Subject: Battery vacuum lifter for glass, 600 kg

Hello,

We sell and hire out site equipment to façade contractors. We want a battery-powered vacuum glass lifter that hangs from the crane hook, for panes of up to 600 kg. We would take 200 a year and aim to buy them at about €5,500 each.

The narrowest panes are strips 450 mm high and at least 2.1 m long. The most compact are 1.15 m wide and 0.9 m high. Fitters may grip a pane up to 50 mm off centre. By hand, they must turn it in its own plane without limit, locked at every quarter turn, and swing it between upright and flat, locked at both ends. Allow for 300 N at the handle.

An upright pane should hang within 10 degrees of plumb. Under floor slabs, the hook's seat can be no more than 800 mm above the pane's centre. Behind scaffolding there is 280 mm in front of the glass. Two people lift it into a van, so 90 kg is the limit. Our crane hooks are 1 to 3 t, up to 50 mm across.

It must meet EN 13155. At the vacuum where the warning starts, it has to hold twice the rated load; take 0.5 as the friction on clean, dry glass. One burst hose or torn seal must not drop the pane, nor may an empty battery, nor one careless knock on a control.

It works outdoors, in rain and dust, at up to 45 °C. Our chargers are 12 V. One charge should last a ten-hour shift in which the pump runs for an hour in total.

We understand that you have machining, sheet metal, tube work, welding and painting in house, and the usual suppliers for castings, forgings, mouldings, extrusions, heat treatment, plating and electronics.

Kind regards

**Design reasoning**

## What one burst hose demands

The pane weighs 600 × 9.81 = 5,886 N. Upright, only friction holds it. If a hose bursts, what remains must still carry it, so I split the vacuum into two circuits. At 65 kPa, where the warning starts, and a friction of 0.5, each circuit needs 5,886 / (0.5 × 65,000) = 0.181 m².

| Choice | Taken | Alternative, and why it loses |
|---|---|---|
| Pads | four, 390 mm | Two: each needs 0.181 m², a 480 mm disc, on a 450 mm strip |
| Frame | oblique cross with two extensions | Straight rail: four pads in a row need 1,560 mm, and the compact pane has 1,150 |
| Cross angle | 65.6° | 90°: from the innermost holes the pads cover 855 mm of height, leaving 22 mm at each edge of a 900 mm pane; the oblique cross leaves 52 |
| Rotation bearing | two bronze bushes | Slewing ring: dearer, for a joint turned slowly by hand |
| Pad plates | aluminium | Steel: 25 kg more, so 106 kg in all |

Each lip seals at 387 mm, or 0.118 m², and gives 7.65 kN at 65 kPa. Held plumb, four pads carry 15.3 kN by friction, 2.6 times the pane; one circuit holds 1.3 times. Hung 15° off plumb, the pane also pulls at the pads, which leaves 15.3 / (5.69 + 0.5 × 1.50) = 2.4 times, and 1.2 on one circuit. The outer pads form one circuit and the inner pads the other, so either is balanced about the hub.

## One frame for strips and compact panes

With one diagonal level and both extensions fitted, pad centres lie at 329 and 740 mm and cover 1,870 × 390 mm. For compact panes the extensions come off, the pads move to the 374 mm holes and the frame turns 32.8°. They then cover 1,019 × 795 mm.

The arms are 50.8 mm box tube with 4.5 mm walls. With the pane centred, the worst case is a flat pane at twice the rated load on the outer circuit alone. At the inner pad's hole this gives 5,886 N × 411 mm / 7,260 mm³ = 333 MPa. Gripped 50 mm off centre, the pane raises that to about 356 MPa, which is S355's yield, so the arms are S460. A 3 mm wall would see about 486 MPa. The extension is 41.3 mm tube, overlaps by 143 mm and is held by two pins. Its only pad hole is the one at 740 mm: a pad at 612 mm, pushed fully toward the arm, could touch the lifting lug as the frame turns.

## Hanging close to the glass

The pad stems end 135 mm from the glass and must turn past behind the lift arm. That puts the arm's rear face at 142.6 mm and the nearer shackle eye at 160 mm, 606 mm above the hub. The common centre of gravity lies close to the glass, so the pane leans by about atan(160/606) = 15°.

A lean of 10° would need the eye 907 mm above the hub, which puts the hook's seat about 1,010 mm above the pane's centre as it hangs. Even at the 800 mm limit the lean is about 13°. I keep the headroom and put the miss to the buyer.

A second eye, 34 mm further out, leans the rope further from a tall pane. The hub's centre rib ends in a low suspension eye. A full pane hung there would lean about 38°, so it doesn't replace the arm.

## Turning the pane

A hollow 40 mm spindle, welded into the cross, runs in two 25 mm bushes in a 70 mm boss. Upright, the inner bush carries about 21 kN, or 21 MPa. The spindle bends there at 5,886 N × 124 mm / 6,120 mm³ = 119 MPa.

At a friction of 0.1 the bushes resist with about 70 N m. A pane 50 mm off centre adds 294 N m, so in this model fitters have to turn it by its edge. A sprung 16 mm plunger, 127 mm from the axis, takes that moment as 2.3 kN. Its disc has four holes for the line and four for the rectangles.

Pump, reserves, batteries and hoses all turn with the frame, so no rotary union or slip ring is needed.

## Holding the tilt

The tilt axis lies 150 mm from the glass and 80 mm above the hub. Held plumb, the pane puts 5,886 × 0.150 = 883 N m on the lock. At 80 mm radius that is 11 kN, or 55 MPa of shear in a 16 mm pin. The load sits just outside the 25 mm guide bush, whose edge pressure must be tested.

Half a turn of a slanted cap draws either plunger and parks it behind a ridge. Stops lie 2° beyond each tilt lock, so the pin always finds its hole.

## Pads that seat themselves

Each pad floats 5 mm either way between two springs, then lands on solid stops. The 20 mm stem carries the pane sideways. With twice the load on one circuit and the float fully out, it sees 5,886 N × 51 mm / 730 mm³, about 410 MPa, at the end of its screw hole, so it is quenched and tempered 42CrMo4; S355 would yield.

## Keeping the vacuum

Each circuit has a 1.5 L reserve, a check valve, a water trap, a gauge and a slide valve. Both valve sleeves must move 8 mm to release a pane. The pump starts at 70 kPa and stops at 75; the warning comes below 65, as at 60 one circuit alone would drop a full pane gripped 50 mm off centre.

The shift needs 4 A × 1 h + 0.15 A × 10 h = 5.5 Ah, so I fit two 5 Ah batteries. Hoses are wire-reinforced. Cable ties hold the two feed hoses together and the battery and pump cables to the arms.

## Two hundred a year without big tools

At this volume and price I avoid castings and forming dies, and use stock sections, laser-cut plate and bought vacuum parts.

| Pieces | Material | Process, and what it asks |
|---|---|---|
| Arms, lift arm, extensions, handle | S355 tube; the cross's arms S460 | Sawn, drilled in jigs |
| Discs, lugs, cheeks, ribs | S355 plate | Laser-cut; pivot bores finished after welding |
| Spindle, boss, nut | S355 | Turned |
| Lock pins, tilt pins, stems | 42CrMo4 | Turned, heat-treated |
| Pad plates | 6061-T6 | Laser-cut blank, milled rim |
| Pad seals | EPDM | Moulded; parting line off the sealing face |
| Reserves, cover, trays | S235 sheet | Laser-cut, folded, welded, powder coated |
| Bushes; thrust ring | phosphor bronze; acetal | Turned; laser-cut |

Shackle, pump, filter, valves, gauges, fittings, batteries and enclosure are bought.

## From weldments to a working lifter

Lift arm, carrier and cross are welded first; the first two then get their bushes. Reserves, valves, control box and cover go on the cross. The carrier is pinned to the lift arm, the frame's spindle enters it, and the nut is locked by a screw in a keyway. Handle, extensions, pads and batteries follow.

On site, linch pins free the pads, seals stretch off, and each battery slides out once its plug is pulled and one screw is out. Three nipples grease the pivots.

## Against the brief

The model below lacks the hand cranks asked for here, and the holding strap, should one be needed; these, the open points below and the buyer's answers to two questions hold up its release.

| Target | Verdict |
|---|---|
| 600 kg | To be tested by proof load; the sections worked out here stay below yield with the pane centred. 50 mm off centre, the arm reaches about 356 MPa, 77% of S460's yield; the supply of that tube in this size is to be checked |
| EN 13155; twice the load at warning | 2.4 times as it hangs with the pane centred. 50 mm off centre, the most loaded pad takes 28% of the pane, which leaves 0.5 × 7,650 / (1,580 + 0.5 × 420) = 2.1 times; with the warning at 60 kPa it would be just under 2. Friction and conformity to be tested; should EN 13155 ask twice the load of each circuit on building sites, that is missed, as one holds 1.2 times, and the pane also needs a holding strap, whose path and anchors are to be worked out |
| One burst hose or torn seal | 1.2 times with the pane centred. Not shown 50 mm off centre: one inner pad needs about 3,280 N and holds 0.5 × (7,650 − 870) = 3,390 N; with the warning at 60 kPa it would hold 3,100. Tilted 27° toward flat, the pad needs 3,020 N and holds 0.5 × (7,650 − 1,540) = 3,055, just 1% more, which 1 kPa of sensor error takes away. The pump then draws air through the broken circuit and can't top up the other. A higher warning point and a shut-off between the circuits are to be worked out; that grip and the pump's reach are to be tested |
| Empty battery, careless knock | Check valves hold, and only both sleeves together release a pane; leakage to be tested. One knocked sleeve leaves a full pane 50 mm off centre the same 1% as a burst hose, so this stays open too |
| Strip and compact pane | Met when centred: 1,870 × 390 and 1,019 × 795 mm. A 450 mm strip leaves 30 mm above and below the pads, so it can be gripped 50 mm off centre only along its length. To ask the buyer: is 30 mm enough across it? A compact pane gripped 50 mm off centre across its height leaves 52 − 50 = 2 mm. That isn't shown to seal: the pressed lip's spread is to be measured; if it needs more, a smaller cross angle gives up to 7 mm before the pads touch, and beyond that the pads must change |
| Turning, quarter-turn locks | Locks met. A full pane 50 mm off centre takes up to 294 + 70 = 364 N m to turn. Missed for one fitter where a full pane reaches less than 1.2 m from the hub, the lever that 300 N needs; the crank asked for below must turn it. That is to be tested, as is the outer stems' room past a large hook |
| Flat to upright by hand | Missed for heavy panes. The handle's 300 N × 0.325 m balances about 65 kg, but the lifter's own tilting parts take a share; the pane that leaves is to be worked out and tested; heavier panes stand on their lower edge and are moved with the crane, until the tilt gets its crank |
| 300 N at handle | Met: 300 N × 149 mm / 434 mm³ = 103 MPa in its gusset |
| Within 10° of plumb | Missed: about 15°. To ask the buyer: will that do under floor slabs, if a longer lift arm gives 10° elsewhere? |
| Hook's seat, 800 mm | Met: 716 as it hangs, 725 in the second eye |
| Depth, 280 mm | Met in this model: 248, and 259 while the tilt lock's lever turns; open with the cranks |
| Mass, 90 kg | Met in this model: 81; open with the cranks |
| Hook, 50 mm | Met only as drawn: 58 inside the bow. Common 3.25 t bow shackles have about 43, so a wide one must be found, or a larger one with eyes to suit |
| Rain, dust, 45 °C | To be tested; the battery diodes run hot, and their temperature in the closed box is to be worked out. Wet glass grips less than dry: below a friction of 5,690 / (15,300 − 1,500) = 0.41, one circuit drops even a centred full pane, so a lower load for wet glass is to be worked out from friction tests |
| Ten-hour shift at 12 V | 5.5 of 10 Ah; to be tested |
| €5,500, 200 a year | Not costed; stock sections, bushes and bought parts serve it |

Forcing the tilt lock under a free-hanging heavy pane is dangerous: it would swing to about atan(150/80) = 62°. A drawn index lock lets a full pane 50 mm off centre turn by itself, as its 294 N m exceeds the bushes' 70 N m. Each pivot needs a self-locking hand crank, so that no drawn lock frees a pane and heavy ones can be moved; gearing, depth and mass, with 21 mm and 9 kg to spare, are to be worked out.

design.py (build123d, millimetres) builds the pieces and their assembly, and ends with product, the parts list, where each made piece names the folder of its shop programs. Its other words: bodies: what moves as one, the first standing still; joins: how the copies of a body hold; joints: a tree, each at 0 in the pose drawn; stops: copies that meet at the end of a range; followers: pushed along until they touch; springs: their two ends; cables: drawn only; order: each copy with the way it comes from, and how far; show: about six seconds of the product at work; stands: false if it is held, hung or bolted down; mounted: what a wall, door or bench holds; bends: pressed aside as the other moves; carries: the load of its use; yearly: how many are made in a year; spec: the ratings, loads, sizes and flows of such a product; drives: what moves each axis; tools: tool points with their payload. Part 1 of 4:

FILE: design.py
"""Battery vacuum glass lifter, 600 kg: four pads in line, two circuits, tilt and rotation by hand.

Pieces are placed in the hub's frame: x to the right, y up, z the depth from the glass toward the operator.
"""
import math

from build123d import *


UP = (Align.CENTER, Align.CENTER, Align.MIN)
DOWN = (Align.CENTER, Align.CENTER, Align.MAX)

# ---- Stock and standard faces
THIN, SHEET, STRAP, DISC, LUG, PLATE = 1.9, 3.04, 4.76, 7.94, 9.53, 12.7
# Plates and box tubes have the nearest sizes that the shop stocks, which are inch sizes
TUBE_WALL, CENTRE = 3, 2.6  # wall of the lighter box tubes, depth of a lathe's centre hole
PORT, PORT_PITCH, PORT_DRILL = 13.16, 1.337, 11.8  # G1/4, ISO 228
PORT_MALE, PORT_FEMALE, AIR_BORE, FITTING_AF = 9, 10, 7, 17
HOSE, FEED_HOSE, TUBE, CORD, WIRE = 13, 15, 4, 6, 3  # outside; the wire-reinforced vacuum hoses have bores of 8 and 10
NIPPLE_D, NIPPLE_DRILL, NIPPLE_THREAD = 6, 5, 6.5  # tapped for a flush grease nipple DIN 3405

# ---- Pads
PAD_D, PAD_PLATE_D = 390, 352
PAD_BACK = 23
PAD_FACE = PAD_BACK - PLATE
PAD_PORT_R = 106
PADS = [(-740, 51), (-329, 121), (329, -51), (740, -102)]  # place along the line, angle of the hose port
SEAL_SKIN, SEAL_RIM = 3, 2.4
GROOVE_AT, GROOVE_W, GROOVE_D = 2.5, 4, 348  # round the plate's rim, for the seal's bead
SEAL_STRETCH, BEAD_SQUEEZE = 2, 0.6  # the seal is moulded so much too small and its bead too thick
RIB_CREST, RIB_W, RIB_GAP, RIB_RADII = 4, 8, 10, (38, 64, 90, 122, 145)
RING_R, RING_NOTCHES, RING_NOTCH_W = 167.5, 8, 6  # the outermost rib
SEAL_EYE, BREATHER_D, BREATHER_R, BREATHERS, SEAL_DRAFT = 56, 8, 155, 4, 1  # openings in the seal's skin, and how much they widen toward the glass
NUB_D, NUB_H, NUB_HOLE_L, NUB_ANGLES = 8, 3, 3.5, (120, 240)  # key the seal to its plate
SCREEN_D, SCREEN_T, SCREEN_GRIP = 20, 2, 0.6
PAD_SCREW, PAD_SCREW_HOLE, PAD_SCREW_SINK = 12, 13, 27.2
PAD_RING_SEAT, PAD_RING_DEPTH = 18.4, 1.6  # for an O-ring 14 x 2
FLOAT, PAD_SPRING_L = 5, 24
PAD_SPRING_D, PAD_SPRING_WIRE, PAD_SPRING_FREE = 33, 2.8, 32
STEM_D, STEM_HOLE, STOP_D = 20, 20.5, 26.5
STEM_THREAD, STEM_DRILLED = 21, 28
CAP_D, CAP_FLANGE = 34, 3
LINCH_D, LINCH_RING, LINCH_WIRE, LINCH_HEAD = 6, 19.5, 2.5, 26

# ---- Cross frame
CROSS = 65.6
ARM, ARM_WALL, ARM_CORNER, ARM_END = 50.8, 4.5, 6, 531
ARM_REAR = PAD_BACK + PAD_SPRING_L
ARM_MID, ARM_FRONT = ARM_REAR + ARM / 2, ARM_REAR + ARM
HUB_HEIGHT = ARM_END * math.sin(math.radians(CROSS)) + ARM / 2 * math.cos(math.radians(CROSS))
ARM_ANGLES = {"A": -CROSS, "B": 0, "C": 180 - CROSS, "D": 180}
PAD_HOLES = (329, 374, 509)
PIN_HOLES, PIN_D, PIN_HOLE = (405, PAD_HOLES[2]), 12, 12.3
PIN_HEAD_D, PIN_HEAD, PIN_L, CLIP_AT, CLIP_HOLE = 18, 8, 65, 55, 3.2
RESERVE_BOLTS, M8_CLEAR = (268, 302), 9
CRUSH_D, CRUSH_WALL, CRUSH_HOLE = 12.7, 1.9, 12.9
EXT, EXT_CORNER, EXT_FROM, EXT_TO, EXT_HOLE = 41.275, 5, 388, 764, 740  # 0.5 of play in the arm
MARK_D, MARK_AT = 4, 538
COLLAR, COLLAR_WALL, COLLAR_L, COLLAR_AT = 60.325, 4.4, 22, 447
COLLAR_Z = ARM_REAR - COLLAR_WALL + COLLAR / 2
BAR_W, BAR_L = 25.4, 176
WELD_NUT_H = 10

# ---- Rotation
HUB_D = 300
THRUST_T, THRUST_D = 2, 220
DISC_REAR = ARM_FRONT + DISC + THRUST_T
DISC_FRONT = DISC_REAR + DISC
INDEX_R, INDEX_HOLE = 127, 16.5
SPINDLE_D, SPINDLE_BORE = 40, 16  # 40 H8/f7, once the bushes are pressed in
SPINDLE_FOOT, SPINDLE_PILOT, SPINDLE_THREAD, SPINDLE_PITCH = 66, 55, 36, 1.5
SPINDLE_ROOT, SPINDLE_RELIEF, RELIEF = 1.5, 33.6, 3.15
KEYWAY_W, KEYWAY_FLOOR = 6, 14.5  # along the thread
RUN = 0.04  # running play, off the shaft
SPINDLE_PRESS, TILT_PRESS = 0.08, 0.06  # interference of the bronze bushes
BUSH_CLOSING = 0.75  # share of it by which a bore closes when pressed in; it is bored so much over size
BOSS_D, BOSS_H = 75, 70
GREASE_ANGLE = 205
BOSS_PILOT, BOSS_PILOT_L, BOSS_BORE = 68, 4, 46
BUSH_L, BUSH_FLANGE_D, BUSH_FLANGE, END_PLAY = 25, 54, 2.6, 0.3
WIPER_CORD = 3.5
NUT_D, NUT_H, NUT_RECESS_D, NUT_RECESS = 62, 20, 44, 3
NUT_SCREW, NUT_SCREW_L, NUT_SCREW_HOLES, DOG_D, DOG_L = 8, 16, 4, 5.5, 4
WASHER_Z = DISC_FRONT + BOSS_H + BUSH_FLANGE + END_PLAY
NUT_Z = WASHER_Z + STRAP
NUT_SCREW_Z = (NUT_H - NUT_RECESS) / 2

# ---- Tilt
TILT_UP, TILT_RISE = 80, 34
TILT_OVER = 2  # degrees from each lock hole on to its stop
TILT_Z = DISC_FRONT + TILT_RISE
TILT_PIN_D, TILT_THREAD, TILT_HEAD_AF, TILT_HEAD = 20, 16, 25.4, 9  # 20 H8/f7, once the bushes are pressed in
TILT_NECK, TILT_BUSH_D, TILT_FLANGE_D, TILT_FLANGE = 17, 25, 32, 1.5
LIFT_W, LIFT_T, LIFT_CORNER, LIFT_FROM, LIFT_TO = 120.65, 50.8, 6, 245, 562
LIFT_Z = 168  # the inner pads' stems turn past behind the arm
LIFT_HOLE, LIFT_HOLE_X, LIFT_HOLE_ROWS = 12, 28, (270, 452, 544)
CHEEK_X, CHEEK_TOP, CHEEK_R = LIFT_W / 2, 333, 27
LUG_WELD = 4  # leg of the fillets on both sides of each lug
LUG_GAP, FLANGE_GAP, HEAD_GAP = 1.2, 0.5, 0.8  # room in the welded fork
INNER_X = CHEEK_X - LUG_GAP - LUG
OUTER_X = CHEEK_X + PLATE + TILT_FLANGE + FLANGE_GAP
TILT_HEAD_X = OUTER_X + LUG + HEAD_GAP
TILT_GRIP = TILT_HEAD_X - INNER_X - LUG
TILT_LOCK_R, SECTOR_RIM = 80, 18
BRACE_T, BRACE_H, BRACE_UP, BRACE_SLOPE = 6.35, 57.15, 46, 52
EYE_D, LOW_EYE, LOW_EYE_RISE, LUG_FOOT = 21, 198, 38, 436  # eyes for the 19 mm bolt of a 3.25 t shackle
SHACKLE_UP = 606
SHACKLE_Z, EYE_BACK, EYE_PITCH = 160, 22, 34  # as near the glass as the turning pad stems allow
SLOT_W = PLATE + 0.3
BOW_BAR, BOW_R, BOW_UP, BOW_EYE_X, BOW_EYE_T, SHACKLE_BOLT = 17, 37.5, 60, 26, 18, 19

# ---- Cam plunger locks
LOCK_D, LOCK_PILOT, LOCK_PIN_D, LOCK_STEM, LOCK_NECK = 28, 25, 16, 10, 8
LOCK_SPRING_Z, LOCK_SPRING_L, LOCK_SPRING_FREE, LOCK_SPRING_D, LOCK_SPRING_WIRE = 12, 26.5, 32.5, 15.6, 1.5
LOCK_BUSH_D, LOCK_BUSH_L = 18, 25  # ISO 3547 wrapped bush
LOCK_GUIDE, LOCK_ROOM, LOCK_ROOT = 18, 16.5, 0.6  # where the bush's seat ends, the spring's room beyond it, the fillet at the stem's foot
CAM_D, CAM_Z, CAM_SLOPE, CAM_LIFT = 27, 44, 26, 11
CAM_DETENT = 0.9  # the cap climbs so much more before it drops into its parked seat
LOCK_SHOULDER, LEVER_Z, LOCK_TOP = 49, 47, 56
LOCK_SCREW, LOCK_THREAD, LOCK_DRILLED, LOCK_WASHER = 5, 8.5, 10.5, 1.2
INDEX_REACH = DISC + THRUST_T + 7.5
TILT_REACH = PLATE + LUG_GAP + 9.5
LEVER_D, LEVER_THREAD, KNOB_D, INDEX_LEVER_ANGLE = 7.938, 9, 25, -113
LEVER_L = 73  # short enough for the tilt lock's knob to clear the hub disc when the pane lies flat
LEVER_RELIEF_D, LEVER_RELIEF, LEVER_HOLE, LEVER_SEAT = 4.6, 1.6, 8, 5

# ---- Handle
HANDLE_LEAN, HANDLE_UP, HANDLE_RISE = 30, -109, 25
HANDLE_STEM_L, SOCKET_FROM, SOCKET_L, HANDLE_BOLT_AT, HANDLE_BAR_AT = 135, 101, 66, 118, 149
HANDLE_BAR_D, HANDLE_BAR_WALL, HANDLE_BAR_L = 20.637, 2, 432
GRIP_D, GRIP_L, GRIP_END, M6_CLEAR = 30, 110, 4, 6.6

# ---- Cover
COVER_REAR, COVER_HOLE_R, COVER_NOTCH_R = 114, 158, 22
SPACERS = {"A": 252, "B": 252, "C": 285, "D": 252}
SPACER_D, SPACER_H = 15, COVER_REAR - ARM_FRONT
COVER_EYELET_R = 216
COVER_CORNERS = [  # x, y, radius, clockwise from the control box
    (320, -25, 0), (246, -25, 9), (246, -169, 20), (281, -242, 12), (158, -293, 0), (112, -298, 0), (19, -353, 5),
    (-186, -336, 24), (-112, -217, 25), (-141, -169, 17), (-98, -166, 25), (-50, -139, 0), (-145, 51, 0),
    (-256, -26, 12), (-306, -26, 6), (-312, 0, 0), (-324, 20, 0), (-339, 27, 5), (-339, 138, 6), (-312, 155, 20),
    (-268, 246, 300), (-168, 304, 0), (-118, 323, 0), (-40, 345, 15), (70, 276, 200), (143, 255, 5), (107, 213, 23),
    (156, 181, 23), (189, 253, 16), (261, 253, 13), (334, 121, 10), (334, 15, 0)]

# ---- Reserves: wedges beside arms A and B
RESERVE_AT, RESERVE_GAP = 221, 3
RESERVE_CORNERS = [(0, 0), (167, 0), (46, 206), (-66, 77)]
RESERVE_H, RESERVE_SEAM, BEND_R = 64, 40, 3.5
RESERVE_PORTS = {"feed": (2, -30), "pump": (3, 28), "sensor": (3, 62), "drain": (2, 60)}  # side, distance from its start or end
PORT_BODY_D, PORT_FLANGE_D, PORT_FLANGE, PORT_L = 20, 24, 8, 11  # flush inside, so that water runs out
FOOT_D, FOOT_FLANGE_D, FOOT_L, FOOT_THREAD, FOOT_DRILLED = 16, 20, 26, 15, 19.5
TRAP_L, TRAP_D, TRAP_HEAD, TRAP_BOWL, TRAP_ELEMENT = 40, 32, 14, 44, 22

# ---- Batteries, pump and filter, on the back of the cover
BATTERY = (101, 90, 70)  # 12 V 5 Ah
BATTERY_AT, BATTERY_OFFSET = {"D": 316, "A": 309}, 88
TRAY_ROOM, TRAY_LIP, TRAY_TAB_W, TRAY_TAB_H, TRAY_BEND = 1.3, 15.5, 60, 30, 2
FOAM, FOAM_ROOM, FOAM_Z = (24, 56, 6), 4, 18  # under the battery's foot and on the tray's floor
TRAY_W, TRAY_H = BATTERY[1] + TRAY_ROOM, THIN + FOAM_ROOM + BATTERY[2]
TRAY_Z = COVER_REAR - TRAY_H
KEEPER_W, KEEPER_T, KEEPER_BORE, KEEPER_Z, CLINCH_HOLE = 31.75, 15.875, 5.8, 41, 6.4
KEEPER_PLAY = 0.6  # the keeper slips between the tray's coated walls, which its screw then draws up to it
KEEPER_L = TRAY_W - KEEPER_PLAY
PLUG_L, PLUG_W, PLUG_T, PLUG_NOSE, PLUG_AT, PLUG_SCREWS = 38, 37, 16, 8, -16, (-9.5, 9.5)
PUMP_AT, PUMP_Z, PUMP_FOOT_Z = (178, 64), 70, 26
PUMP_FEET, MOUNT_H = [(-12, -20), (-12, 20), (142, 0)], 15
FILTER_AT, FILTER_Z, FILTER_EAR, FILTER_PORT_X, FILTER_ELEMENT = (-160, 250), 38, (31, -50), 28, 30

# ---- Valves and gauges
VALVE_PLATE_X = -351
VALVES = [(-62, 72), (-104, 105)]  # height and depth of the grey and the blue circuit's valve
VALVE_L, SLEEVE_D, SLEEVE_L, SLEEVE_FROM, SLEEVE_TRAVEL, SPOOL_D = 63, 33, 40, 5, 8, 18
TEE_ARM, TEE_BODY, NIPPLE_L, FERRULE, BANJO_Z = 22, 20, 20, 34, (14, 32)
ELBOW_Z, VALVE_ELBOW_Z = 10.5, 19  # a battery slides out over a pad's elbow
TAPPING, TUBE_ELBOW_Z, TUBE_ELBOW_L = 5, 8, 16  # M5 for the pad sensors' tubes
GAUGE_D, GAUGE_STEM, GAUGE_FACE, GAUGE_ARBOR, GAUGE_DROP, GAUGE_BLOCK = 63, 45, 15, 2, 15, 18
FEED_LOOP = [(-334, -246, 96), (-282, -267, 96), (-215, -243, 94), (-171, -190, 89)]
TIES, TIE_D = [(FEED_LOOP[0], -34), (FEED_LOOP[-1], 46)], 2.5  # place, and heading of the hoses there
ARM_TIES, CORD_AT = {"D": 210, "A": 197, "C": 170}, (29, 55)  # along the arm

# ---- Control box
BOX_AT, BOX_W, BOX_L, BOX_CORNER = (316, -80), 124, 88, 7
BOX_H, BOX_WALL, LID_H, LID_SCREW_Z, DRAFT = 60, 3, 10, 4.5, 1
BOX_Z = ARM_REAR + SHEET
BOX_POSTS, BOX_POST_D = (110, 74), 12
POST_CORE_D, INSERT_HOLE, INSERT_HOLE_L, BOSS_SMALL_D, BOARD_PILOT, M4_CLEAR = 7.5, 5, 9, 6, 2.3, 4.5
BOX_FIXING, BOX_WASHER, BRACKET_W, BRACKET_DROP, BRACKET_FLANGE = 30, 0.8, 116, 80, 40
BOARD, BOARD_T, BOARD_Z, BOARD_HOLES = (94, 72), 1.6, 12, (84, 62)
GLANDS, GLAND_HOLE = [(-20, 47), (0, 47), (20, 47)], 12.3  # M12 x 1.5
TUBE_GLAND, TUBE_GLAND_Z, TUBE_PITCH = 20, 23, 6  # M20 x 1.5, with a seal for four tubes
SIREN_D, SIREN_AT, VENT_AT = 28, (4, 39), (36, 36)  # in the underside
WINDOW, WINDOW_Y, WINDOW_T, WINDOW_LAP = (62, 24), 20, 1.5, 2
DISPLAY_EARS = (38, 26)
DISPLAY_Z, DISPLAY_HOLE = 1, 2.8
LAMPS, BUTTON = [(-41, 12), (41, 12)], (36, -11)
GASKET_T, GASKET_ROOM, LID_RIM = 1.5, 1.2, 1


# ---------------------------------------------------------------- sketches and features

def polar(r, angle):
    return r * math.cos(math.radians(angle)), r * math.sin(math.radians(angle))


def outline(corners, plane=Plane.XY):
    """A face through corners (x, y) or (x, y, radius)."""
    with BuildSketch(plane) as sketch:
        Polygon(*[c[:2] for c in corners], align=None)
        for x, y, radius in (c for c in corners if len(c) > 2 and c[2]):
            fillet(sketch.vertices().sort_by_distance((x, y, 0))[0], radius)
    return sketch.sketch


def half(profile):
    """Half the section of a turned piece, from (diameter, z) corners."""
    return outline([(c[0] / 2, *c[1:]) for c in profile], Plane.XZ)


def box_section(w, h, wall, corner, plane=Plane.XY):
    with BuildSketch(plane) as sketch:
        RectangleRounded(w, h, corner)
        offset(amount=-wall, mode=Mode.SUBTRACT)
    return sketch.sketch


def hexagon(across, z=0):
    with BuildSketch(Plane.XY.offset(z)) as sketch:
        RegularPolygon(across / 2, 6, major_radius=False)
    return sketch.sketch


def blind_thread(d, drill, thread, drilled, mouth, way):
    """Profile of a tapped blind hole, from the drill's point out to its mouth; way is the direction into the piece."""
    point = drill / 2 / math.tan(math.radians(70))
    return [(0, mouth + way * (drilled + point)), (drill, mouth + way * drilled), (drill, mouth + way * thread), (d, mouth + way * thread), (d, mouth)]


def centre_hole(mouth, way):
    """Profile of a 60 degree centre hole, from its mouth in to the axis."""
    return [(2 * CENTRE * math.tan(math.radians(30)), mouth), (0, mouth + way * CENTRE)]


def plate(corners, thickness, holes=()):
    """A flat plate with holes (x, y, diameter)."""
    with BuildPart() as part:
        extrude(outline(corners), thickness, dir=(0, 0, 1))
        for x, y, d in holes:
            with Locations((x, y)):
                Hole(d / 2)
    return part.part


def turned(profile):
    with BuildPart() as part:
        revolve(half(profile), Axis.Z)
    return part.part


def ring(outside, bore, height):
    with BuildPart() as part:
        Cylinder(outside / 2, height, align=UP)
        Hole(bore / 2)
    return part.part


# ---------------------------------------------------------------- cross frame

def make_frame_arm():
    """Box tube, coped to the spindle and mitred to its near neighbour; x runs from the hub's axis."""
    with BuildPart() as part:
        extrude(box_section(ARM, ARM, ARM_WALL, ARM_CORNER, Plane.YZ), ARM_END)
        Hole(SPINDLE_FOOT / 2)
        extrude(outline([(0, 0), polar(2 * ARM, CROSS / 2), (0, 2 * ARM)]), ARM, both=True, mode=Mode.SUBTRACT)
        with Locations(*[(x, 0) for x in PAD_HOLES]):
            Hole(STEM_HOLE / 2)
        with Locations(Plane.XZ):
            with Locations(*[(x, 0) for x in PIN_HOLES]):
                Hole(PIN_HOLE / 2)
            with Locations(*[(x, 0) for x in RESERVE_BOLTS]):
                Hole(CRUSH_HOLE / 2)
    return part.part


def make_crush_sleeve():
    """Welded through the arm and dressed flush, so that a reserve's bolt can't draw its walls together."""
    return ring(CRUSH_D, CRUSH_D - 2 * CRUSH_WALL, ARM)


SPINDLE_SHOULDER = DISC_FRONT + BOSS_H - 1 - ARM_REAR  # well under the washer, so that the nut alone sets the end play
SPINDLE_L = NUT_Z + NUT_H - 1 - ARM_REAR
KEYWAY_END = SPINDLE_SHOULDER + RELIEF
SPINDLE_STEP = DISC_REAR - 0.3 - ARM_REAR
SPINDLE_PROFILE = [
    (SPINDLE_BORE, 0), (SPINDLE_FOOT, 0), (SPINDLE_FOOT, ARM), (SPINDLE_PILOT, ARM), (SPINDLE_PILOT, SPINDLE_STEP),
    (SPINDLE_D - RUN, SPINDLE_STEP, SPINDLE_ROOT), (SPINDLE_D - RUN, SPINDLE_SHOULDER - 0.5), (SPINDLE_D - RUN - 1, SPINDLE_SHOULDER),
    (SPINDLE_RELIEF, SPINDLE_SHOULDER), (SPINDLE_RELIEF, SPINDLE_SHOULDER + RELIEF), (SPINDLE_THREAD, SPINDLE_SHOULDER + RELIEF),
    (SPINDLE_THREAD, SPINDLE_L - 1), (SPINDLE_THREAD - 2, SPINDLE_L), (SPINDLE_BORE, SPINDLE_L)]


def make_spindle():
    with BuildPart() as part:
        revolve(half(SPINDLE_PROFILE), Axis.Z)
        with BuildSketch(Plane.YZ.offset(KEYWAY_FLOOR)):
            SlotCenterPoint((0, SPINDLE_L), (0, KEYWAY_END), KEYWAY_W)
        extrude(amount=SPINDLE_D / 2, mode=Mode.SUBTRACT)
    return part.part


INDEX_HOLES = [polar(INDEX_R, start + 90 * k) for start in (0, -CROSS / 2) for k in range(4)]  # line and rectangles


def make_index_disc():
    with BuildPart() as part:
        Cylinder(HUB_D / 2, DISC, align=UP)
        Hole((SPINDLE_PILOT + 0.4) / 2)
        with Locations(*INDEX_HOLES):
            Hole(INDEX_HOLE / 2)
    return part.part


def make_thrust_ring():
    return ring(THRUST_D, SPINDLE_PILOT + 0.6, THRUST_T)


SPACER_PROFILE = [(6, 0), (SPACER_D, 0), (SPACER_D, SPACER_H - 0.5), (SPACER_D - 1, SPACER_H), (6, SPACER_H)]


def make_cover_spacer():
    return turned(SPACER_PROFILE)


def make_valve_plate():
    """Hangs under arm D; x is the depth, y the height."""
    (y1, z1), (y2, z2) = VALVES
    corners = [(ARM_REAR + ARM_CORNER, -ARM / 2), (ARM_REAR + ARM_CORNER, y1 - 14, 12), (z2 - 8, y2 - 18, 12), (z2 + 18, y2 - 18, 14),
               (z2 + 18, y2 + 12, 12), (ARM_FRONT - ARM_CORNER, y1 + 8, 12), (ARM_FRONT - ARM_CORNER, -ARM / 2)]
    return plate(corners, STRAP, [(z, y, PORT + 0.4) for y, z in VALVES])


# ---------------------------------------------------------------- hub carrier

def make_hub_disc():
    with BuildPart() as part:
        Cylinder(HUB_D / 2, DISC, align=UP)
        Hole((BOSS_PILOT + 0.4) / 2)
        with Locations((INDEX_R, 0)):
            Hole((LOCK_PILOT + 0.3) / 2)
    return part.part


BOSS_PROFILE = [(BOSS_BORE + 1, -BOSS_PILOT_L), (BOSS_PILOT - 1, -BOSS_PILOT_L), (BOSS_PILOT, 0.5 - BOSS_PILOT_L), (BOSS_PILOT, 0), (BOSS_D, 0),
                (BOSS_D, BOSS_H - 2), (BOSS_D - 4, BOSS_H), (BOSS_BORE + 1, BOSS_H), (BOSS_BORE, BOSS_H - 0.5), (BOSS_BORE, 0.5 - BOSS_PILOT_L)]


GREASE_SEAT = Rot(0, 0, GREASE_ANGLE) * Location((BOSS_D / 2, 0, (BOSS_H - BOSS_PILOT_L) / 2), (0, 90, 0))


def make_hub_boss():
    """The nipple fills the room between the two bushes with grease."""
    with BuildPart() as part:
        revolve(half(BOSS_PROFILE), Axis.Z)
        with Locations(GREASE_SEAT):
            Cylinder(NIPPLE_DRILL / 2, BOSS_D / 2, align=DOWN, mode=Mode.SUBTRACT)
            Cylinder(NIPPLE_D / 2, NIPPLE_THREAD, align=DOWN, mode=Mode.SUBTRACT)
    return part.part


def make_grease_nipple():
    with BuildPart() as part:
        extrude(hexagon(7), 3)
        Cylinder(NIPPLE_D / 2, NIPPLE_THREAD - 1, align=DOWN)
        with Locations((0, 0, 3)):
            Cone(0.8, 2.5, 1.5, align=DOWN, mode=Mode.SUBTRACT)
    return part.part


def flanged_bush(bore, outside, length, flange_d, flange):
    """As turned: the flange stands on z = 0, the body runs down."""
    return turned([(bore, -length), (outside - 0.6, -length), (outside, 1 - length), (outside, 0), (flange_d, 0), (flange_d, flange), (bore + 1.6, flange), (bore, flange - 0.8)])


SPINDLE_BUSH = (SPINDLE_D + BUSH_CLOSING * SPINDLE_PRESS, BOSS_BORE + SPINDLE_PRESS, BUSH_L, BUSH_FLANGE_D, BUSH_FLANGE)
TILT_BUSH = (TILT_PIN_D + BUSH_CLOSING * TILT_PRESS, TILT_BUSH_D + TILT_PRESS, PLATE, TILT_FLANGE_D, TILT_FLANGE)


def make_spindle_bush():
    return flanged_bush(*SPINDLE_BUSH)


def make_tilt_bush():
    return flanged_bush(*TILT_BUSH)


NUT_PROFILE = [(SPINDLE_THREAD, 0), (NUT_D, 0), (NUT_D, NUT_H - 1.5), (NUT_D - 3, NUT_H), (NUT_RECESS_D, NUT_H),
               (NUT_RECESS_D, NUT_H - NUT_RECESS), (SPINDLE_THREAD, NUT_H - NUT_RECESS)]
NUT_HOLES = [Rot(0, 0, 360 / NUT_SCREW_HOLES * k) * Location((NUT_D / 2, 0, NUT_SCREW_Z), (0, 90, 0)) for k in range(NUT_SCREW_HOLES)]


def make_spindle_nut():
    """Run down, then backed off until a hole meets the keyway and takes the dog-point screw: 0.1 to 0.5 of end play. The other holes take a pin spanner."""
    with BuildPart() as part:
        revolve(half(NUT_PROFILE), Axis.Z)
        with Locations(*NUT_HOLES):
            Cylinder(NUT_SCREW / 2, NUT_D / 2, align=DOWN, mode=Mode.SUBTRACT)
    return part.part


def make_thrust_washer():
    """Its tongue lies in the spindle's keyway, so that the bush's friction never reaches the nut"""
    with BuildPart() as part:
        with BuildSketch() as washer:
            Circle(NUT_D / 2)
            Circle(SPINDLE_THREAD / 2 + 0.3, mode=Mode.SUBTRACT)
            with Locations((KEYWAY_FLOOR + 0.4, 0)):
                Rectangle(KEYWAY_W, KEYWAY_W - 0.5, align=(Align.MIN, Align.CENTER))
            fillet(washer.face().inner_wires()[0].vertices(), 0.4)
        extrude(amount=STRAP)
    return part.part


def make_nut_set_screw():
    """ISO 4028; z = 0 is its top."""
    with BuildPart() as part:
        revolve(half([(0, -NUT_SCREW_L), (DOG_D, -NUT_SCREW_L), (DOG_D, DOG_L - NUT_SCREW_L), (NUT_SCREW, DOG_L - NUT_SCREW_L), (NUT_SCREW, 0), (0, 0)]), Axis.Z)
        extrude(hexagon(4), -5, mode=Mode.SUBTRACT)
    return part.part


# Lugs and cheeks are drawn about the tilt axis: x toward the operator
def make_outer_lug():
    corners = [(-TILT_RISE, -112), (10 - TILT_RISE, -112, 4), (30, -20, 30), (30, 28, 28), (-TILT_RISE, 38)]
    return plate(corners, LUG, [(0, 0, TILT_PIN_D)])


def make_inner_lug():
    corners = [(-TILT_RISE, BRACE_UP - TILT_UP), (30, BRACE_UP - TILT_UP, 10), (30, 24, 28), (-TILT_RISE, 56)]
    return plate(corners, LUG, [(0, 0, TILT_NECK)])


def make_tilt_sector():
    """The left inner lug, with the lock's holes for upright and flat."""
    rim, foot = TILT_LOCK_R + SECTOR_RIM, BRACE_UP - TILT_UP
    corners = [(-TILT_RISE, foot), (24, foot, 20), (rim, -SECTOR_RIM, 14), (rim, rim, rim), (-SECTOR_RIM, rim, 14), (-SECTOR_RIM, 70, 10), (-TILT_RISE, 56)]
    return plate(corners, LUG, [(0, 0, TILT_NECK), (0, TILT_LOCK_R, INDEX_HOLE), (TILT_LOCK_R, 0, INDEX_HOLE)])


BRACE_TOP = Vector(INNER_X + LUG / 2, BRACE_UP)
BRACE_WAY = Vector(polar(1, BRACE_SLOPE))
BRACE_L = BRACE_TOP.dot(BRACE_WAY) - math.sqrt((BOSS_D / 2) ** 2 - BRACE_TOP.cross(BRACE_WAY).length ** 2)
BRACE_MITRES = (90 - BRACE_SLOPE, BRACE_WAY.get_angle(BRACE_TOP - BRACE_WAY * BRACE_L))


def make_lug_brace():
    """Flat bar from an inner lug down to the boss, mitred at both ends."""
    top, foot = (BRACE_T / 2 * math.tan(math.radians(m)) for m in BRACE_MITRES)
    with BuildPart() as part:
        extrude(outline([(top, -BRACE_T / 2), (BRACE_L - foot, -BRACE_T / 2), (BRACE_L + foot, BRACE_T / 2), (-top, BRACE_T / 2)]), BRACE_H / 2, both=True)
    return part.part


def make_centre_rib():
    """Runs up from the boss and ends in the low suspension eye; x is the height over the disc."""
    corners = [(0, BOSS_D / 2), (BRACE_H, BOSS_D / 2), (LOW_EYE_RISE + 30, 170, 60), (LOW_EYE_RISE + 30, LOW_EYE + 30, 29),
               (LOW_EYE_RISE - 30, LOW_EYE + 30, 29), (LOW_EYE_RISE - 30, 154, 6), (0, 146)]
    return plate(corners, PLATE, [(LOW_EYE_RISE, LOW_EYE, EYE_D)])


def make_handle_gusset():
    top, along, across = Vector(HANDLE_RISE, HANDLE_UP), Vector(polar(1, HANDLE_LEAN - 90)), Vector(polar(EXT / 2, HANDLE_LEAN))
    rear, front = top - across, top + across
    toe = rear + along * 33
    return plate([(0, -BOSS_D / 2), (0, toe.Y), (toe.X, toe.Y), (rear.X, rear.Y), (front.X, front.Y), (50, -BOSS_D / 2)], DISC)


def make_stem_cap():
    """Closes the handle's stem, and leads all four of its walls into the gusset."""
    with BuildPart() as part:
        with BuildSketch():
            RectangleRounded(EXT, EXT, EXT_CORNER)
        extrude(amount=DISC)
    return part.part


def make_handle_stem():
    with BuildPart() as part:
        extrude(box_section(EXT, EXT, TUBE_WALL, EXT_CORNER, Plane.XY.offset(DISC)), HANDLE_STEM_L - DISC)
        with Locations(Location((0, 0, HANDLE_BOLT_AT), (0, 90, 0))):
            Hole(M6_CLEAR / 2)
    return part.part


HANDLE_BAR_HOLE = 21


def make_handle_socket():
    with BuildPart() as part:
        extrude(box_section(ARM, ARM, ARM_WALL, ARM_CORNER), SOCKET_L)
        for at, d in ((HANDLE_BOLT_AT, M6_CLEAR), (HANDLE_BAR_AT, HANDLE_BAR_HOLE)):
            with Locations(Location((0, 0, at - SOCKET_FROM), (0, 90, 0))):
                Hole(d / 2)
    return part.part


def make_handle_bar():
    return ring(HANDLE_BAR_D, HANDLE_BAR_D - 2 * HANDLE_BAR_WALL, HANDLE_BAR_L)


def make_grip():
    """z = 0 is the floor on which the bar ends."""
    return turned([(0, -GRIP_END), (GRIP_D + 2, -GRIP_END, 2), (GRIP_D + 2, 3), (GRIP_D - 2, 6), (GRIP_D + 1, 50, 200), (GRIP_D - 2, GRIP_L - 12),
                   (GRIP_D + 1, GRIP_L - 9), (GRIP_D + 1, GRIP_L - GRIP_END, 1), (HANDLE_BAR_D - 0.4, GRIP_L - GRIP_END), (HANDLE_BAR_D - 0.4, 0), (0, 0)])


# ---------------------------------------------------------------- lift arm

LIFT_HOLES = [(side * LIFT_HOLE_X, row - LIFT_FROM) for row in LIFT_HOLE_ROWS for side in (-1, 1)]
LIFT_L, SLOT_END = LIFT_TO - LIFT_FROM, LUG_FOOT - LIFT_FROM


def make_lift_arm():
    with BuildPart() as part:
        extrude(box_section(LIFT_W, LIFT_T, TUBE_WALL, LIFT_CORNER, Plane.XZ), -LIFT_L)
        with BuildSketch():
            SlotCenterPoint((0, LIFT_L), (0, SLOT_END), SLOT_W)
        extrude(amount=LIFT_T, both=True, mode=Mode.SUBTRACT)
        with Locations(*LIFT_HOLES):
            Cylinder(LIFT_HOLE / 2, LIFT_T, align=UP, mode=Mode.SUBTRACT)
    return part.part


def make_lifting_lug():
    """Drawn about the eye in which the pane hangs nearest to plumb."""
    rear, foot, front = LIFT_Z - LIFT_T / 2 - SHACKLE_Z, LUG_FOOT - SHACKLE_UP, EYE_PITCH + 28
    corners = [(rear, foot), (50, foot, 5), (50, -75, 30), (front, -25, 25), (front, 28, 27), (-EYE_BACK, 28, EYE_BACK), (-EYE_BACK, -20, 20), (rear, -36, 10)]
    return plate(corners, PLATE, [(0, 0, EYE_D), (EYE_PITCH, 0, EYE_D)])


def on_stop(reach):
    """Where the hub disc's face lies at the end of the tilt, so far along it from the axis."""
    return (reach * math.sin(math.radians(TILT_OVER)) - TILT_RISE) / math.cos(math.radians(TILT_OVER))


CHEEK_STOPS = [(Vector(on_stop(62), 62), Vector(on_stop(10), 10)), (Vector(10, on_stop(10)), Vector(58, on_stop(58)))]  # along heel and toe


def cheek_plate():
    top = CHEEK_TOP - TILT_UP
    rear, front = LIFT_Z - LIFT_T / 2 - TILT_Z - 1, LIFT_Z + LIFT_T / 2 - TILT_Z + 3
    heel = [(-CHEEK_R, 14, 8), (on_stop(26), 26, 3), (on_stop(46), 46, 5)]
    toe = [(42, -24, 6), (42, on_stop(42), 3), (24, on_stop(24), 3)]
    corners = [*heel, (-22, 64, 20), (-22, 125, 40), (rear, 165, 30), (rear, top, 4), (front, top, 4), (front, 148, 15), (70, 128, 20), (64, 94, 20),
               (31, 74, 25), (31, -6, 20), *toe, (12, -CHEEK_R, 10), (-CHEEK_R, -CHEEK_R, CHEEK_R - 1)]
    return plate(corners, PLATE, [(0, 0, TILT_BUSH_D), (0, TILT_LOCK_R, LOCK_PILOT + 0.3), (48, 114, 13)])


def make_tilt_cheek():
    """The heel meets the hub disc just past upright, the toe just past flat, so that the lock always finds its hole. Both are bevelled to land between the lugs' welds."""
    with BuildPart() as part:
        add(cheek_plate())
        for start, end in CHEEK_STOPS:
            across = Plane(origin=start, x_dir=Vector(0, 0, 1).cross(end - start), z_dir=end - start)
            for face, out in ((0, -1), (PLATE, 1)):
                bevel = [(-1, face + out), (LUG_WELD + 1, face + out), (-1, face - out * (LUG_WELD + 1))]
                extrude(outline(bevel, across), (end - start).length, dir=across.z_dir, mode=Mode.SUBTRACT)
    return part.part


TILT_PIN_L, TILT_THREAD_FROM, TILT_NECK_END = TILT_GRIP + LUG + 22, TILT_GRIP + LUG - 1, TILT_GRIP + LUG - 4
TILT_PIN_PROFILE = [(0, 0), (TILT_PIN_D - RUN, 0), (TILT_PIN_D - RUN, 0.3 - TILT_GRIP), (TILT_PIN_D - RUN - 0.6, -TILT_GRIP), (TILT_NECK - RUN, -TILT_GRIP),
                    (TILT_NECK - RUN, -TILT_NECK_END), (TILT_THREAD, -TILT_NECK_END), (TILT_THREAD, 1.3 - TILT_PIN_L), (TILT_THREAD - 2.6, -TILT_PIN_L), *centre_hole(-TILT_PIN_L, 1)]


GREASE_WAY, GREASE_OUT = 4, CHEEK_X + PLATE / 2 - TILT_HEAD_X  # from the nipple in the head to the middle of the bush
GREASE_CROSS, GREASE_DRILLED = 3, NIPPLE_THREAD + 2
GREASE_PROFILE = [(0, GREASE_OUT - 2.7), (GREASE_WAY, GREASE_OUT - 2), (GREASE_WAY, TILT_HEAD - GREASE_DRILLED - 0.2), *blind_thread(NIPPLE_D, NIPPLE_DRILL, NIPPLE_THREAD, GREASE_DRILLED, TILT_HEAD, -1)[1:], (0, TILT_HEAD)]


def make_tilt_pin():
    """A shoulder bolt: the nut, at 40 N m, draws its shoulder against the inner lug and leaves the fork unpinched."""
    with BuildPart() as part:
        extrude(hexagon(TILT_HEAD_AF), TILT_HEAD)
        revolve(half([(0, 0), (30, 0), (30, TILT_HEAD - 1.5), (24.8, TILT_HEAD), (0, TILT_HEAD)]), Axis.Z, mode=Mode.INTERSECT)
        revolve(half(TILT_PIN_PROFILE), Axis.Z)
        revolve(half(GREASE_PROFILE), Axis.Z, mode=Mode.SUBTRACT)
        with Locations(Location((0, 0, GREASE_OUT), (0, 90, 0))):
            Cylinder(GREASE_CROSS / 2, TILT_PIN_D, align=UP, mode=Mode.SUBTRACT)
    return part.part


# ---------------------------------------------------------------- cam plunger locks: z = 0 is the face of the plate that carries the lock

CAM = Plane(Location((0, 0, CAM_Z), (0, CAM_SLOPE, 0)))
PARKED = Plane(Location((0, 0, CAM_Z + CAM_LIFT), (0, -CAM_SLOPE, 0)))  # the cap's slant after half a turn
HOUSING_TOP, CAP_TIP = CAM_Z + CAM_LIFT / 2 + 0.5, CAM_Z - CAM_LIFT / 2 - CAM_DETENT
LOCK_STEM_HOLE, LOCK_NECK_HOLE, LOCK_RECESS = LOCK_STEM + 0.1, LOCK_NECK + 0.1, LOCK_STEM + 0.4


def housing_profile(pilot):
    floor, top = LOCK_SPRING_Z + LOCK_SPRING_L, HOUSING_TOP
    return [(LOCK_BUSH_D, -pilot), (LOCK_PILOT - 1, -pilot), (LOCK_PILOT, 0.5 - pilot), (LOCK_PILOT, 0), (LOCK_D, 0), (LOCK_D, top),
            (LOCK_STEM_HOLE, top), (LOCK_STEM_HOLE, floor), (LOCK_ROOM, floor), (LOCK_ROOM, LOCK_GUIDE + 0.3), (LOCK_BUSH_D - 0.5, LOCK_GUIDE), (LOCK_BUSH_D, LOCK_GUIDE)]


def lock_housing(pilot):
    with BuildPart() as part:
        revolve(half(housing_profile(pilot)), Axis.Z)
        split(bisect_by=CAM, keep=Keep.BOTTOM)
        split(bisect_by=PARKED, keep=Keep.BOTTOM)
    return part.part


def lock_pin_profile(reach):
    return [(0, -reach), (LOCK_PIN_D - 2, -reach), (LOCK_PIN_D - RUN, 1.5 - reach), (LOCK_PIN_D - RUN, LOCK_SPRING_Z), (LOCK_STEM, LOCK_SPRING_Z, LOCK_ROOT),
            (LOCK_STEM, LOCK_SHOULDER), (LOCK_NECK, LOCK_SHOULDER), (LOCK_NECK, LOCK_TOP - 0.3), (LOCK_NECK - 0.6, LOCK_TOP),
            *blind_thread(LOCK_SCREW, 4.2, LOCK_THREAD, LOCK_DRILLED, LOCK_TOP, -1)[::-1]]


def make_index_housing():
    return lock_housing(DISC)


def make_tilt_lock_housing():
    return lock_housing(PLATE)


def make_index_pin():
    return turned(lock_pin_profile(INDEX_REACH))


def make_tilt_lock_pin():
    return turned(lock_pin_profile(TILT_REACH))


CAM_CAP_PROFILE = [(LOCK_RECESS, CAP_TIP), (CAM_D, CAP_TIP), (CAM_D, LOCK_TOP - 1), (CAM_D - 2, LOCK_TOP),
                   (LOCK_NECK_HOLE, LOCK_TOP), (LOCK_NECK_HOLE, LOCK_SHOULDER + 0.2), (LOCK_RECESS, LOCK_SHOULDER + 0.2)]


def make_cam_cap():
    """Half a turn rides it up the housing's slant and over its ridge; the spring keeps it in the seat behind."""
    with BuildPart() as part:
        revolve(half(CAM_CAP_PROFILE), Axis.Z)
        split(bisect_by=CAM, keep=Keep.TOP)
        with Locations(Location((CAM_D / 2 - LEVER_SEAT, 0, LEVER_Z), (0, 90, 0))):
            Cylinder(LEVER_HOLE / 2, CAM_D, align=UP, mode=Mode.SUBTRACT)
            Cone(0, LEVER_HOLE / 2, 0.3 * LEVER_HOLE, align=DOWN, mode=Mode.SUBTRACT)
    return part.part


LEVER_END = [(LEVER_D, 0), (LEVER_RELIEF_D, 0), (LEVER_RELIEF_D, LEVER_RELIEF), (6, LEVER_RELIEF), (6, LEVER_THREAD - 0.7), (LEVER_RELIEF_D, LEVER_THREAD), (0, LEVER_THREAD)]


def make_lock_lever():
    """Its plain end is let into the cam cap and welded; z = 0 is the cap's flank."""
    return turned([(0, -LEVER_SEAT), (LEVER_D, -LEVER_SEAT), *[(d, LEVER_L + z) for d, z in LEVER_END]])


def make_ball_knob():
    """DIN 319 E, with an M6 steel bush; z = 0 is its flat."""
    with BuildPart() as part:
        with Locations((0, 0, 10)):
            Sphere(KNOB_D / 2)
        split(bisect_by=Plane.XY, keep=Keep.TOP)
        Cylinder(3, LEVER_THREAD + 2, align=UP, mode=Mode.SUBTRACT)
    return part.part


def make_lock_bush():
    return ring(LOCK_BUSH_D, LOCK_PIN_D, LOCK_BUSH_L)


def make_lock_spring():
    return ring(LOCK_SPRING_D, LOCK_SPRING_D - 2 * LOCK_SPRING_WIRE, LOCK_SPRING_L)


# ---------------------------------------------------------------- extensions and crosspieces

def make_extension():
    with BuildPart() as part:
        extrude(box_section(EXT, EXT, TUBE_WALL, EXT_CORNER, Plane.YZ), EXT_TO - EXT_FROM)
        with Locations((EXT_HOLE - EXT_FROM, 0)):
            Hole(STEM_HOLE / 2)
        with Locations((MARK_AT - EXT_FROM, 0)):  # comes into view when the pin holes meet
            Cylinder(MARK_D / 2, EXT, align=UP, mode=Mode.SUBTRACT)
        with Locations(Plane.XZ):
            with Locations(*[(x - EXT_FROM, 0) for x in PIN_HOLES]):
                Hole(PIN_HOLE / 2)
    return part.part


def make_spring_seat():
    """Brings the extension to the frame arm's depth, so that any pad fits any hole."""
    return ring(PAD_SPRING_D, STEM_HOLE, STRAP)


ARM_PIN_PROFILE = [*centre_hole(-PIN_L, 1)[::-1], (PIN_D - 4, -PIN_L), (PIN_D, 4 - PIN_L), (PIN_D, 0), (PIN_HEAD_D, 0), (PIN_HEAD_D, PIN_HEAD - 1), (PIN_HEAD_D - 2, PIN_HEAD), (0, PIN_HEAD)]


def make_arm_pin():
    with BuildPart() as part:
        revolve(half(ARM_PIN_PROFILE), Axis.Z)
        with Locations(Location((0, 0, -CLIP_AT), (0, 90, 0))):
            Hole(CLIP_HOLE / 2)
    return part.part


CLIP_LEG, CLIP_PULL = 14, 21  # the straight leg's end from the pin's axis, and the pull that frees it


def make_r_clip():
    with BuildPart() as part:
        with BuildLine() as wire:
            FilletPolyline((-CLIP_LEG, 0), (36, 0), (36, 15), (22, 15), (15, 2.9), (0, 7.6), (-9, 4.3), (-15, 9), radius=5)
        with BuildSketch(Plane.YZ.offset(-CLIP_LEG)):
            Circle(1.4)
        sweep(path=wire.wire())
    return part.part


COLLAR_HOLE = 13


def make_crosspiece_collar():
    with BuildPart() as part:
        extrude(box_section(COLLAR, COLLAR, COLLAR_WALL, ARM_CORNER + 1, Plane.YZ), COLLAR_L / 2, both=True)
        Cylinder(COLLAR_HOLE / 2, COLLAR, align=UP, mode=Mode.SUBTRACT)
    return part.part


def make_crosspiece_bar():
    """Lies across the inner pad's back and carries no load."""
    with BuildPart() as part:
        Box(BAR_W, BAR_L, PLATE, align=DOWN)
    return part.part


# ---------------------------------------------------------------- pads: the seal's z = 0 is the glass

PAD_RIM = [(PAD_PLATE_D, 0), (PAD_PLATE_D, GROOVE_AT), (GROOVE_D, GROOVE_AT), (GROOVE_D, GROOVE_AT + GROOVE_W), (PAD_PLATE_D, GROOVE_AT + GROOVE_W), (PAD_PLATE_D, PLATE)]
NUBS = [polar(PAD_PORT_R, angle) for angle in NUB_ANGLES]


def make_pad_plate():
    with BuildPart() as part:
        revolve(half([(0, 0), *PAD_RIM, (0, PLATE)]), Axis.Z)
        with Locations(Rot(180, 0, 0)):
            CounterSinkHole(PAD_SCREW_HOLE / 2, PAD_SCREW_SINK / 2, counter_sink_angle=90)
        with Locations((0, 0, PLATE)):
            Cylinder(PAD_RING_SEAT / 2, PAD_RING_DEPTH, align=DOWN, mode=Mode.SUBTRACT)
        with Locations((PAD_PORT_R, 0)):
            Hole(PORT / 2)
        with Locations(*NUBS):
            Cylinder(NUB_D / 2, NUB_HOLE_L, align=UP, mode=Mode.SUBTRACT)
    return part.part


SEAL_FACE = PAD_FACE - SEAL_SKIN
SEAL_BEAD = [(d - SEAL_STRETCH, PAD_FACE + z + side * BEAD_SQUEEZE / 2) for (d, z), side in zip(PAD_RIM[-2::-1], (1, 1, -1, -1, 0))]
SEAL_PROFILE = [  # skin, outermost rib, lip, flank, and the bead that snaps into the plate's rim and seals there
    (SEAL_EYE + SEAL_DRAFT, SEAL_FACE), (2 * RING_R - 13, SEAL_FACE), (2 * RING_R - RIB_W, RIB_CREST), (2 * RING_R + RIB_W, RIB_CREST), (2 * RING_R + 13, SEAL_FACE),
    (360, SEAL_FACE), (PAD_D - 3, 0), (PAD_D, 0), (PAD_D, 1.2), (372, 12, 25), (363, PAD_BACK + SEAL_RIM - 1), (360, PAD_BACK + SEAL_RIM),
    (PAD_PLATE_D - SEAL_STRETCH, PAD_BACK + SEAL_RIM), *SEAL_BEAD, (SEAL_EYE, PAD_FACE)]


def make_pad_seal():
    """All ribs land on the glass together and let the air by, so the vacuum reaches the lip: 7.6 kN at 0.65 bar.
    The skin is open, so the vacuum acts on the plate itself and presses it onto the ribs: the bead carries no load."""
    with BuildPart() as part:
        revolve(half(SEAL_PROFILE), Axis.Z)
        with Locations((0, 0, SEAL_FACE)):
            with PolarLocations(RING_R, RING_NOTCHES):
                Box(2 * RIB_W, RING_NOTCH_W, SEAL_FACE, align=DOWN, mode=Mode.SUBTRACT)
        with BuildSketch(Plane.XY.offset(SEAL_FACE)):
            for k, radius in enumerate(RIB_RADII):
                span = 90 - math.degrees((RIB_GAP + RIB_W) / radius)
                for quarter in range(4):
                    start = 90 * quarter + 45 * (k % 2) - span / 2
                    SlotArc(Edge.make_circle(radius, start_angle=start, end_angle=start + span), RIB_W)
        extrude(amount=RIB_CREST - SEAL_FACE)
        with Locations(*[(x, y, PAD_FACE) for x, y in NUBS]):
            Cylinder(NUB_D / 2, NUB_H, align=UP)
        with Locations((0, 0, SEAL_FACE)):
            with PolarLocations(BREATHER_R, BREATHERS):
                Cone((BREATHER_D + SEAL_DRAFT) / 2, BREATHER_D / 2, SEAL_SKIN, align=UP, mode=Mode.SUBTRACT)
        with Locations((PAD_PORT_R, 0)):
            Hole((SCREEN_D - SCREEN_GRIP) / 2)
    return part.part


def make_pad_screen():
    with BuildPart() as part:
        Cylinder(SCREEN_D / 2, SCREEN_T, align=DOWN)
        with GridLocations(3, 3, 3, 3):
            Hole(1)
    return part.part


LINCH_Z = 2 * PAD_SPRING_L + ARM + CAP_FLANGE + LINCH_D / 2
STEM_L = LINCH_Z + 7.5
STEM_PROFILE = [*blind_thread(PAD_SCREW, 10.2, STEM_THREAD, STEM_DRILLED, 0, 1), (STOP_D, 0), (STOP_D, PAD_SPRING_L - FLOAT), (STEM_D, PAD_SPRING_L - FLOAT),
                (STEM_D, STEM_L - 1), (STEM_D - 2, STEM_L), *centre_hole(STEM_L, -1)]
LINCH_HOLE = LINCH_D + 0.2
LINCH_HOLE_Z = LINCH_Z - (LINCH_HOLE - LINCH_D) / 2  # the spring holds the pin against the hole's far side


def make_pad_stem():
    """Stands on the plate's back; its shoulder ends the float toward the arm."""
    with BuildPart() as part:
        revolve(half(STEM_PROFILE), Axis.Z)
        with Locations(Location((0, 0, LINCH_HOLE_Z), (0, 90, 0))):
            Hole(LINCH_HOLE / 2)
    return part.part

SPRING_CAP_PROFILE = [(STEM_D + 0.5, FLOAT), (STOP_D - 1, FLOAT), (STOP_D, FLOAT + 0.5), (STOP_D, PAD_SPRING_L), (CAP_D, PAD_SPRING_L),
                      (CAP_D, PAD_SPRING_L + CAP_FLANGE), (STEM_D + 0.5, PAD_SPRING_L + CAP_FLANGE)]


def make_spring_cap():
    """Its sleeve lands on the arm and carries the pane when the pads face down."""
    return turned(SPRING_CAP_PROFILE)


def make_pad_spring():
    return ring(PAD_SPRING_D, PAD_SPRING_D - 2 * PAD_SPRING_WIRE, PAD_SPRING_L)


def make_linch_pin():
    """DIN 11023, 6 x 42."""
    with BuildPart() as part:
        with Locations((LINCH_HEAD - 22, 0)):
            Cylinder(LINCH_D / 2, 42, rotation=(0, 90, 0))
        with Locations((LINCH_HEAD, 0, -LINCH_D / 2)):
            Box(11, 9, 10.5, align=UP)
        add(make_linch_ring(), mode=Mode.SUBTRACT)
    return part.part


def make_linch_ring():
    """Snaps down over the stem, and bears on its far side."""
    with BuildPart() as part:
        with Locations((LINCH_RING - LINCH_WIRE / 2 - STEM_D / 2, 0, 4.5)):
            Torus(LINCH_RING, LINCH_WIRE / 2)
    return part.part


# ---------------------------------------------------------------- cover and what it carries

def make_cover():
    with BuildPart() as part:
        with BuildSketch():
            add(outline(COVER_CORNERS))
            Circle(COVER_HOLE_R, mode=Mode.SUBTRACT)
            for arm, angle in ARM_ANGLES.items():  # notches for the pad stems, and the fixing holes
                SlotCenterPoint(polar(PAD_HOLES[0] + 15, angle), polar(PAD_HOLES[0], angle), 2 * COVER_NOTCH_R, mode=Mode.SUBTRACT)
                with Locations(polar(SPACERS[arm], angle)):
                    Circle(4, mode=Mode.SUBTRACT)
            with PolarLocations(COVER_EYELET_R, 2, 90 - CROSS / 2):
                Circle(2.5, mode=Mode.SUBTRACT)
        extrude(amount=SHEET)
    return part.part


TRAY_FOOT = -BATTERY[0] - FOAM_ROOM
TRAY_END = TRAY_FOOT + TRAY_BEND


def make_battery_tray():
    """A channel welded to the cover's back; x = 0 is the battery's top, and the tab carries the pad under its foot."""
    y, r = TRAY_W / 2, TRAY_BEND
    channel = [(-y - THIN, TRAY_H), (-y - THIN, 0, r + THIN), (y + THIN, 0, r + THIN), (y + THIN, TRAY_H), (y, TRAY_H), (y, THIN, r), (-y, THIN, r), (-y, TRAY_H)]
    x = TRAY_FOOT
    tab = [(x + 10, 0), (x + 10, THIN), (x, THIN, r), (x, TRAY_TAB_H), (x - THIN, TRAY_TAB_H), (x - THIN, 0, r + THIN)]
    with BuildPart() as part:
        extrude(outline(channel, Plane.YZ.offset(TRAY_END)), TRAY_LIP - TRAY_END, dir=(1, 0, 0))
        extrude(outline(tab, Plane.XZ), TRAY_TAB_W / 2, both=True)
        with Locations(Location((KEEPER_T / 2, 0, KEEPER_Z), (90, 0, 0))):
            Hole(CLINCH_HOLE / 2)
    return part.part


def make_battery_pad():
    """Squeezed by a third, one presses the battery against its keeper, and one against the cover, so that it stays put until it is drawn."""
    with BuildPart() as part:
        Box(*FOAM, align=UP)
    return part.part


def make_battery_keeper():
    """An insulating bar that shuts the battery in its tray and carries the plug."""
    with BuildPart() as part:
        Box(KEEPER_T, KEEPER_L, KEEPER_W)
        with Locations(Plane.XZ):
            Hole(KEEPER_BORE / 2)
        with Locations(*[Location((0, PLUG_AT, z), (0, 90, 0)) for z in PLUG_SCREWS]):
            Hole(1.5)
    return part.part


BATTERY_TABS = [(3, y, -25) for y in (-32, 32)]


def make_battery():
    with BuildPart() as part:
        Box(*BATTERY, align=(Align.MAX, Align.CENTER, Align.CENTER))
        fillet(part.edges(), 3)
        with Locations(*BATTERY_TABS):  # 4.8 mm tabs, for fully insulated receptacles
            Box(6, 4.8, 0.8)
    return part.part


PLUG_DETENT = (0, -PLUG_NOSE / 2, PLUG_T / 2 + 4)  # stands 0.5 out of the plug's nose


def make_battery_socket():
    """The harness half of the keyed two-pole plug; it lies on z = 0, its mouth at y = 0."""
    with BuildPart() as part:
        Box(PLUG_W, PLUG_L, PLUG_T, align=(Align.CENTER, Align.MAX, Align.MIN))
        fillet(part.edges().filter_by(Axis.Y), 2)
        with Locations((0, 0, PLUG_T / 2)):
            Box(26, PLUG_NOSE, 10, align=(Align.CENTER, Align.MAX, Align.CENTER), mode=Mode.SUBTRACT)
        with Locations(PLUG_DETENT):
            Cylinder(1.5, 10, rotation=(0, 90, 0), mode=Mode.SUBTRACT)
        with Locations(*[(x, PLUG_AT) for x in PLUG_SCREWS]):
            Hole(1.8)
    return part.part


def make_battery_plug():
    with BuildPart() as part:
        Box(PLUG_W, PLUG_L, PLUG_T, align=(Align.CENTER, Align.MIN, Align.MIN))
        fillet(part.edges().filter_by(Axis.Y), 2)
        with Locations((0, 0, PLUG_T / 2)):
            Box(26, PLUG_NOSE, 10, align=(Align.CENTER, Align.MAX, Align.CENTER))
        with Locations(PLUG_DETENT):
            Cylinder(1.5, 10, rotation=(0, 90, 0))
    return part.part


FUSE_TAB, TAB_SPACER_D = 2, 7


def make_fuse_holder():
    """For a blade fuse; its tab lies on z = 0 under the keeper's screw, whose load a steel spacer takes."""
    with BuildPart() as part:
        with Locations((0, -20)):
            Box(30, 16, 15, align=UP)
        fillet(part.edges().filter_by(Axis.X), 2)
        with Locations((0, -5)):
            Box(14, 24, FUSE_TAB, align=UP)
        Hole((TAB_SPACER_D + 0.2) / 2)
    return part.part


PUMP_INLET, PUMP_OUTLET = (0, 41, 0), (56, 41, 0)


def make_vacuum_pump():
    """Diaphragm pump: crankcase, head with its four screws, motor along x, and a foot plate."""
    with BuildPart() as part:
        with BuildSketch(Plane.XZ.offset(28)):
            with Locations((28, 0)):
                RectangleRounded(52, 52, 5)
        extrude(amount=-58)
        with BuildSketch(Plane.XZ.offset(-30)):
            with Locations((28, 0)):
                RectangleRounded(56, 56, 5)
        extrude(amount=-22)
        with Locations(Location((54, 0, 0), (0, 90, 0))):
            Cylinder(25.5, 76, align=UP)
        with Locations(Location((28, 52, 0), (-90, 0, 0))):
            with GridLocations(44, 44, 2, 2):
                Cylinder(3.5, 2.5, align=UP)
        extrude(outline([(-20, -28, 7), (54, -28), (151, -9, 7), (151, 9, 7), (54, 28), (-20, 28, 7)], Plane.XY.offset(PUMP_FOOT_Z)), 3, dir=(0, 0, 1))
        with Locations(*PUMP_FEET):
            Hole(2.25)
        with Locations(Location(PUMP_INLET, (0, 90, 0)), Location(PUMP_OUTLET, (0, -90, 0))):
            Cylinder(PORT / 2, PORT_FEMALE, align=UP, mode=Mode.SUBTRACT)
    return part.part


def make_exhaust_silencer():
    with BuildPart() as part:
        revolve(half([*MALE[:-1], (12, 0), (12, 5), (9, 20), (0, 20)]), Axis.Z)
        extrude(hexagon(FITTING_AF), 5)
        with Locations((0, 0, 10)):
            Cylinder(AIR_BORE / 2, 20, align=DOWN, mode=Mode.SUBTRACT)
    return part.part
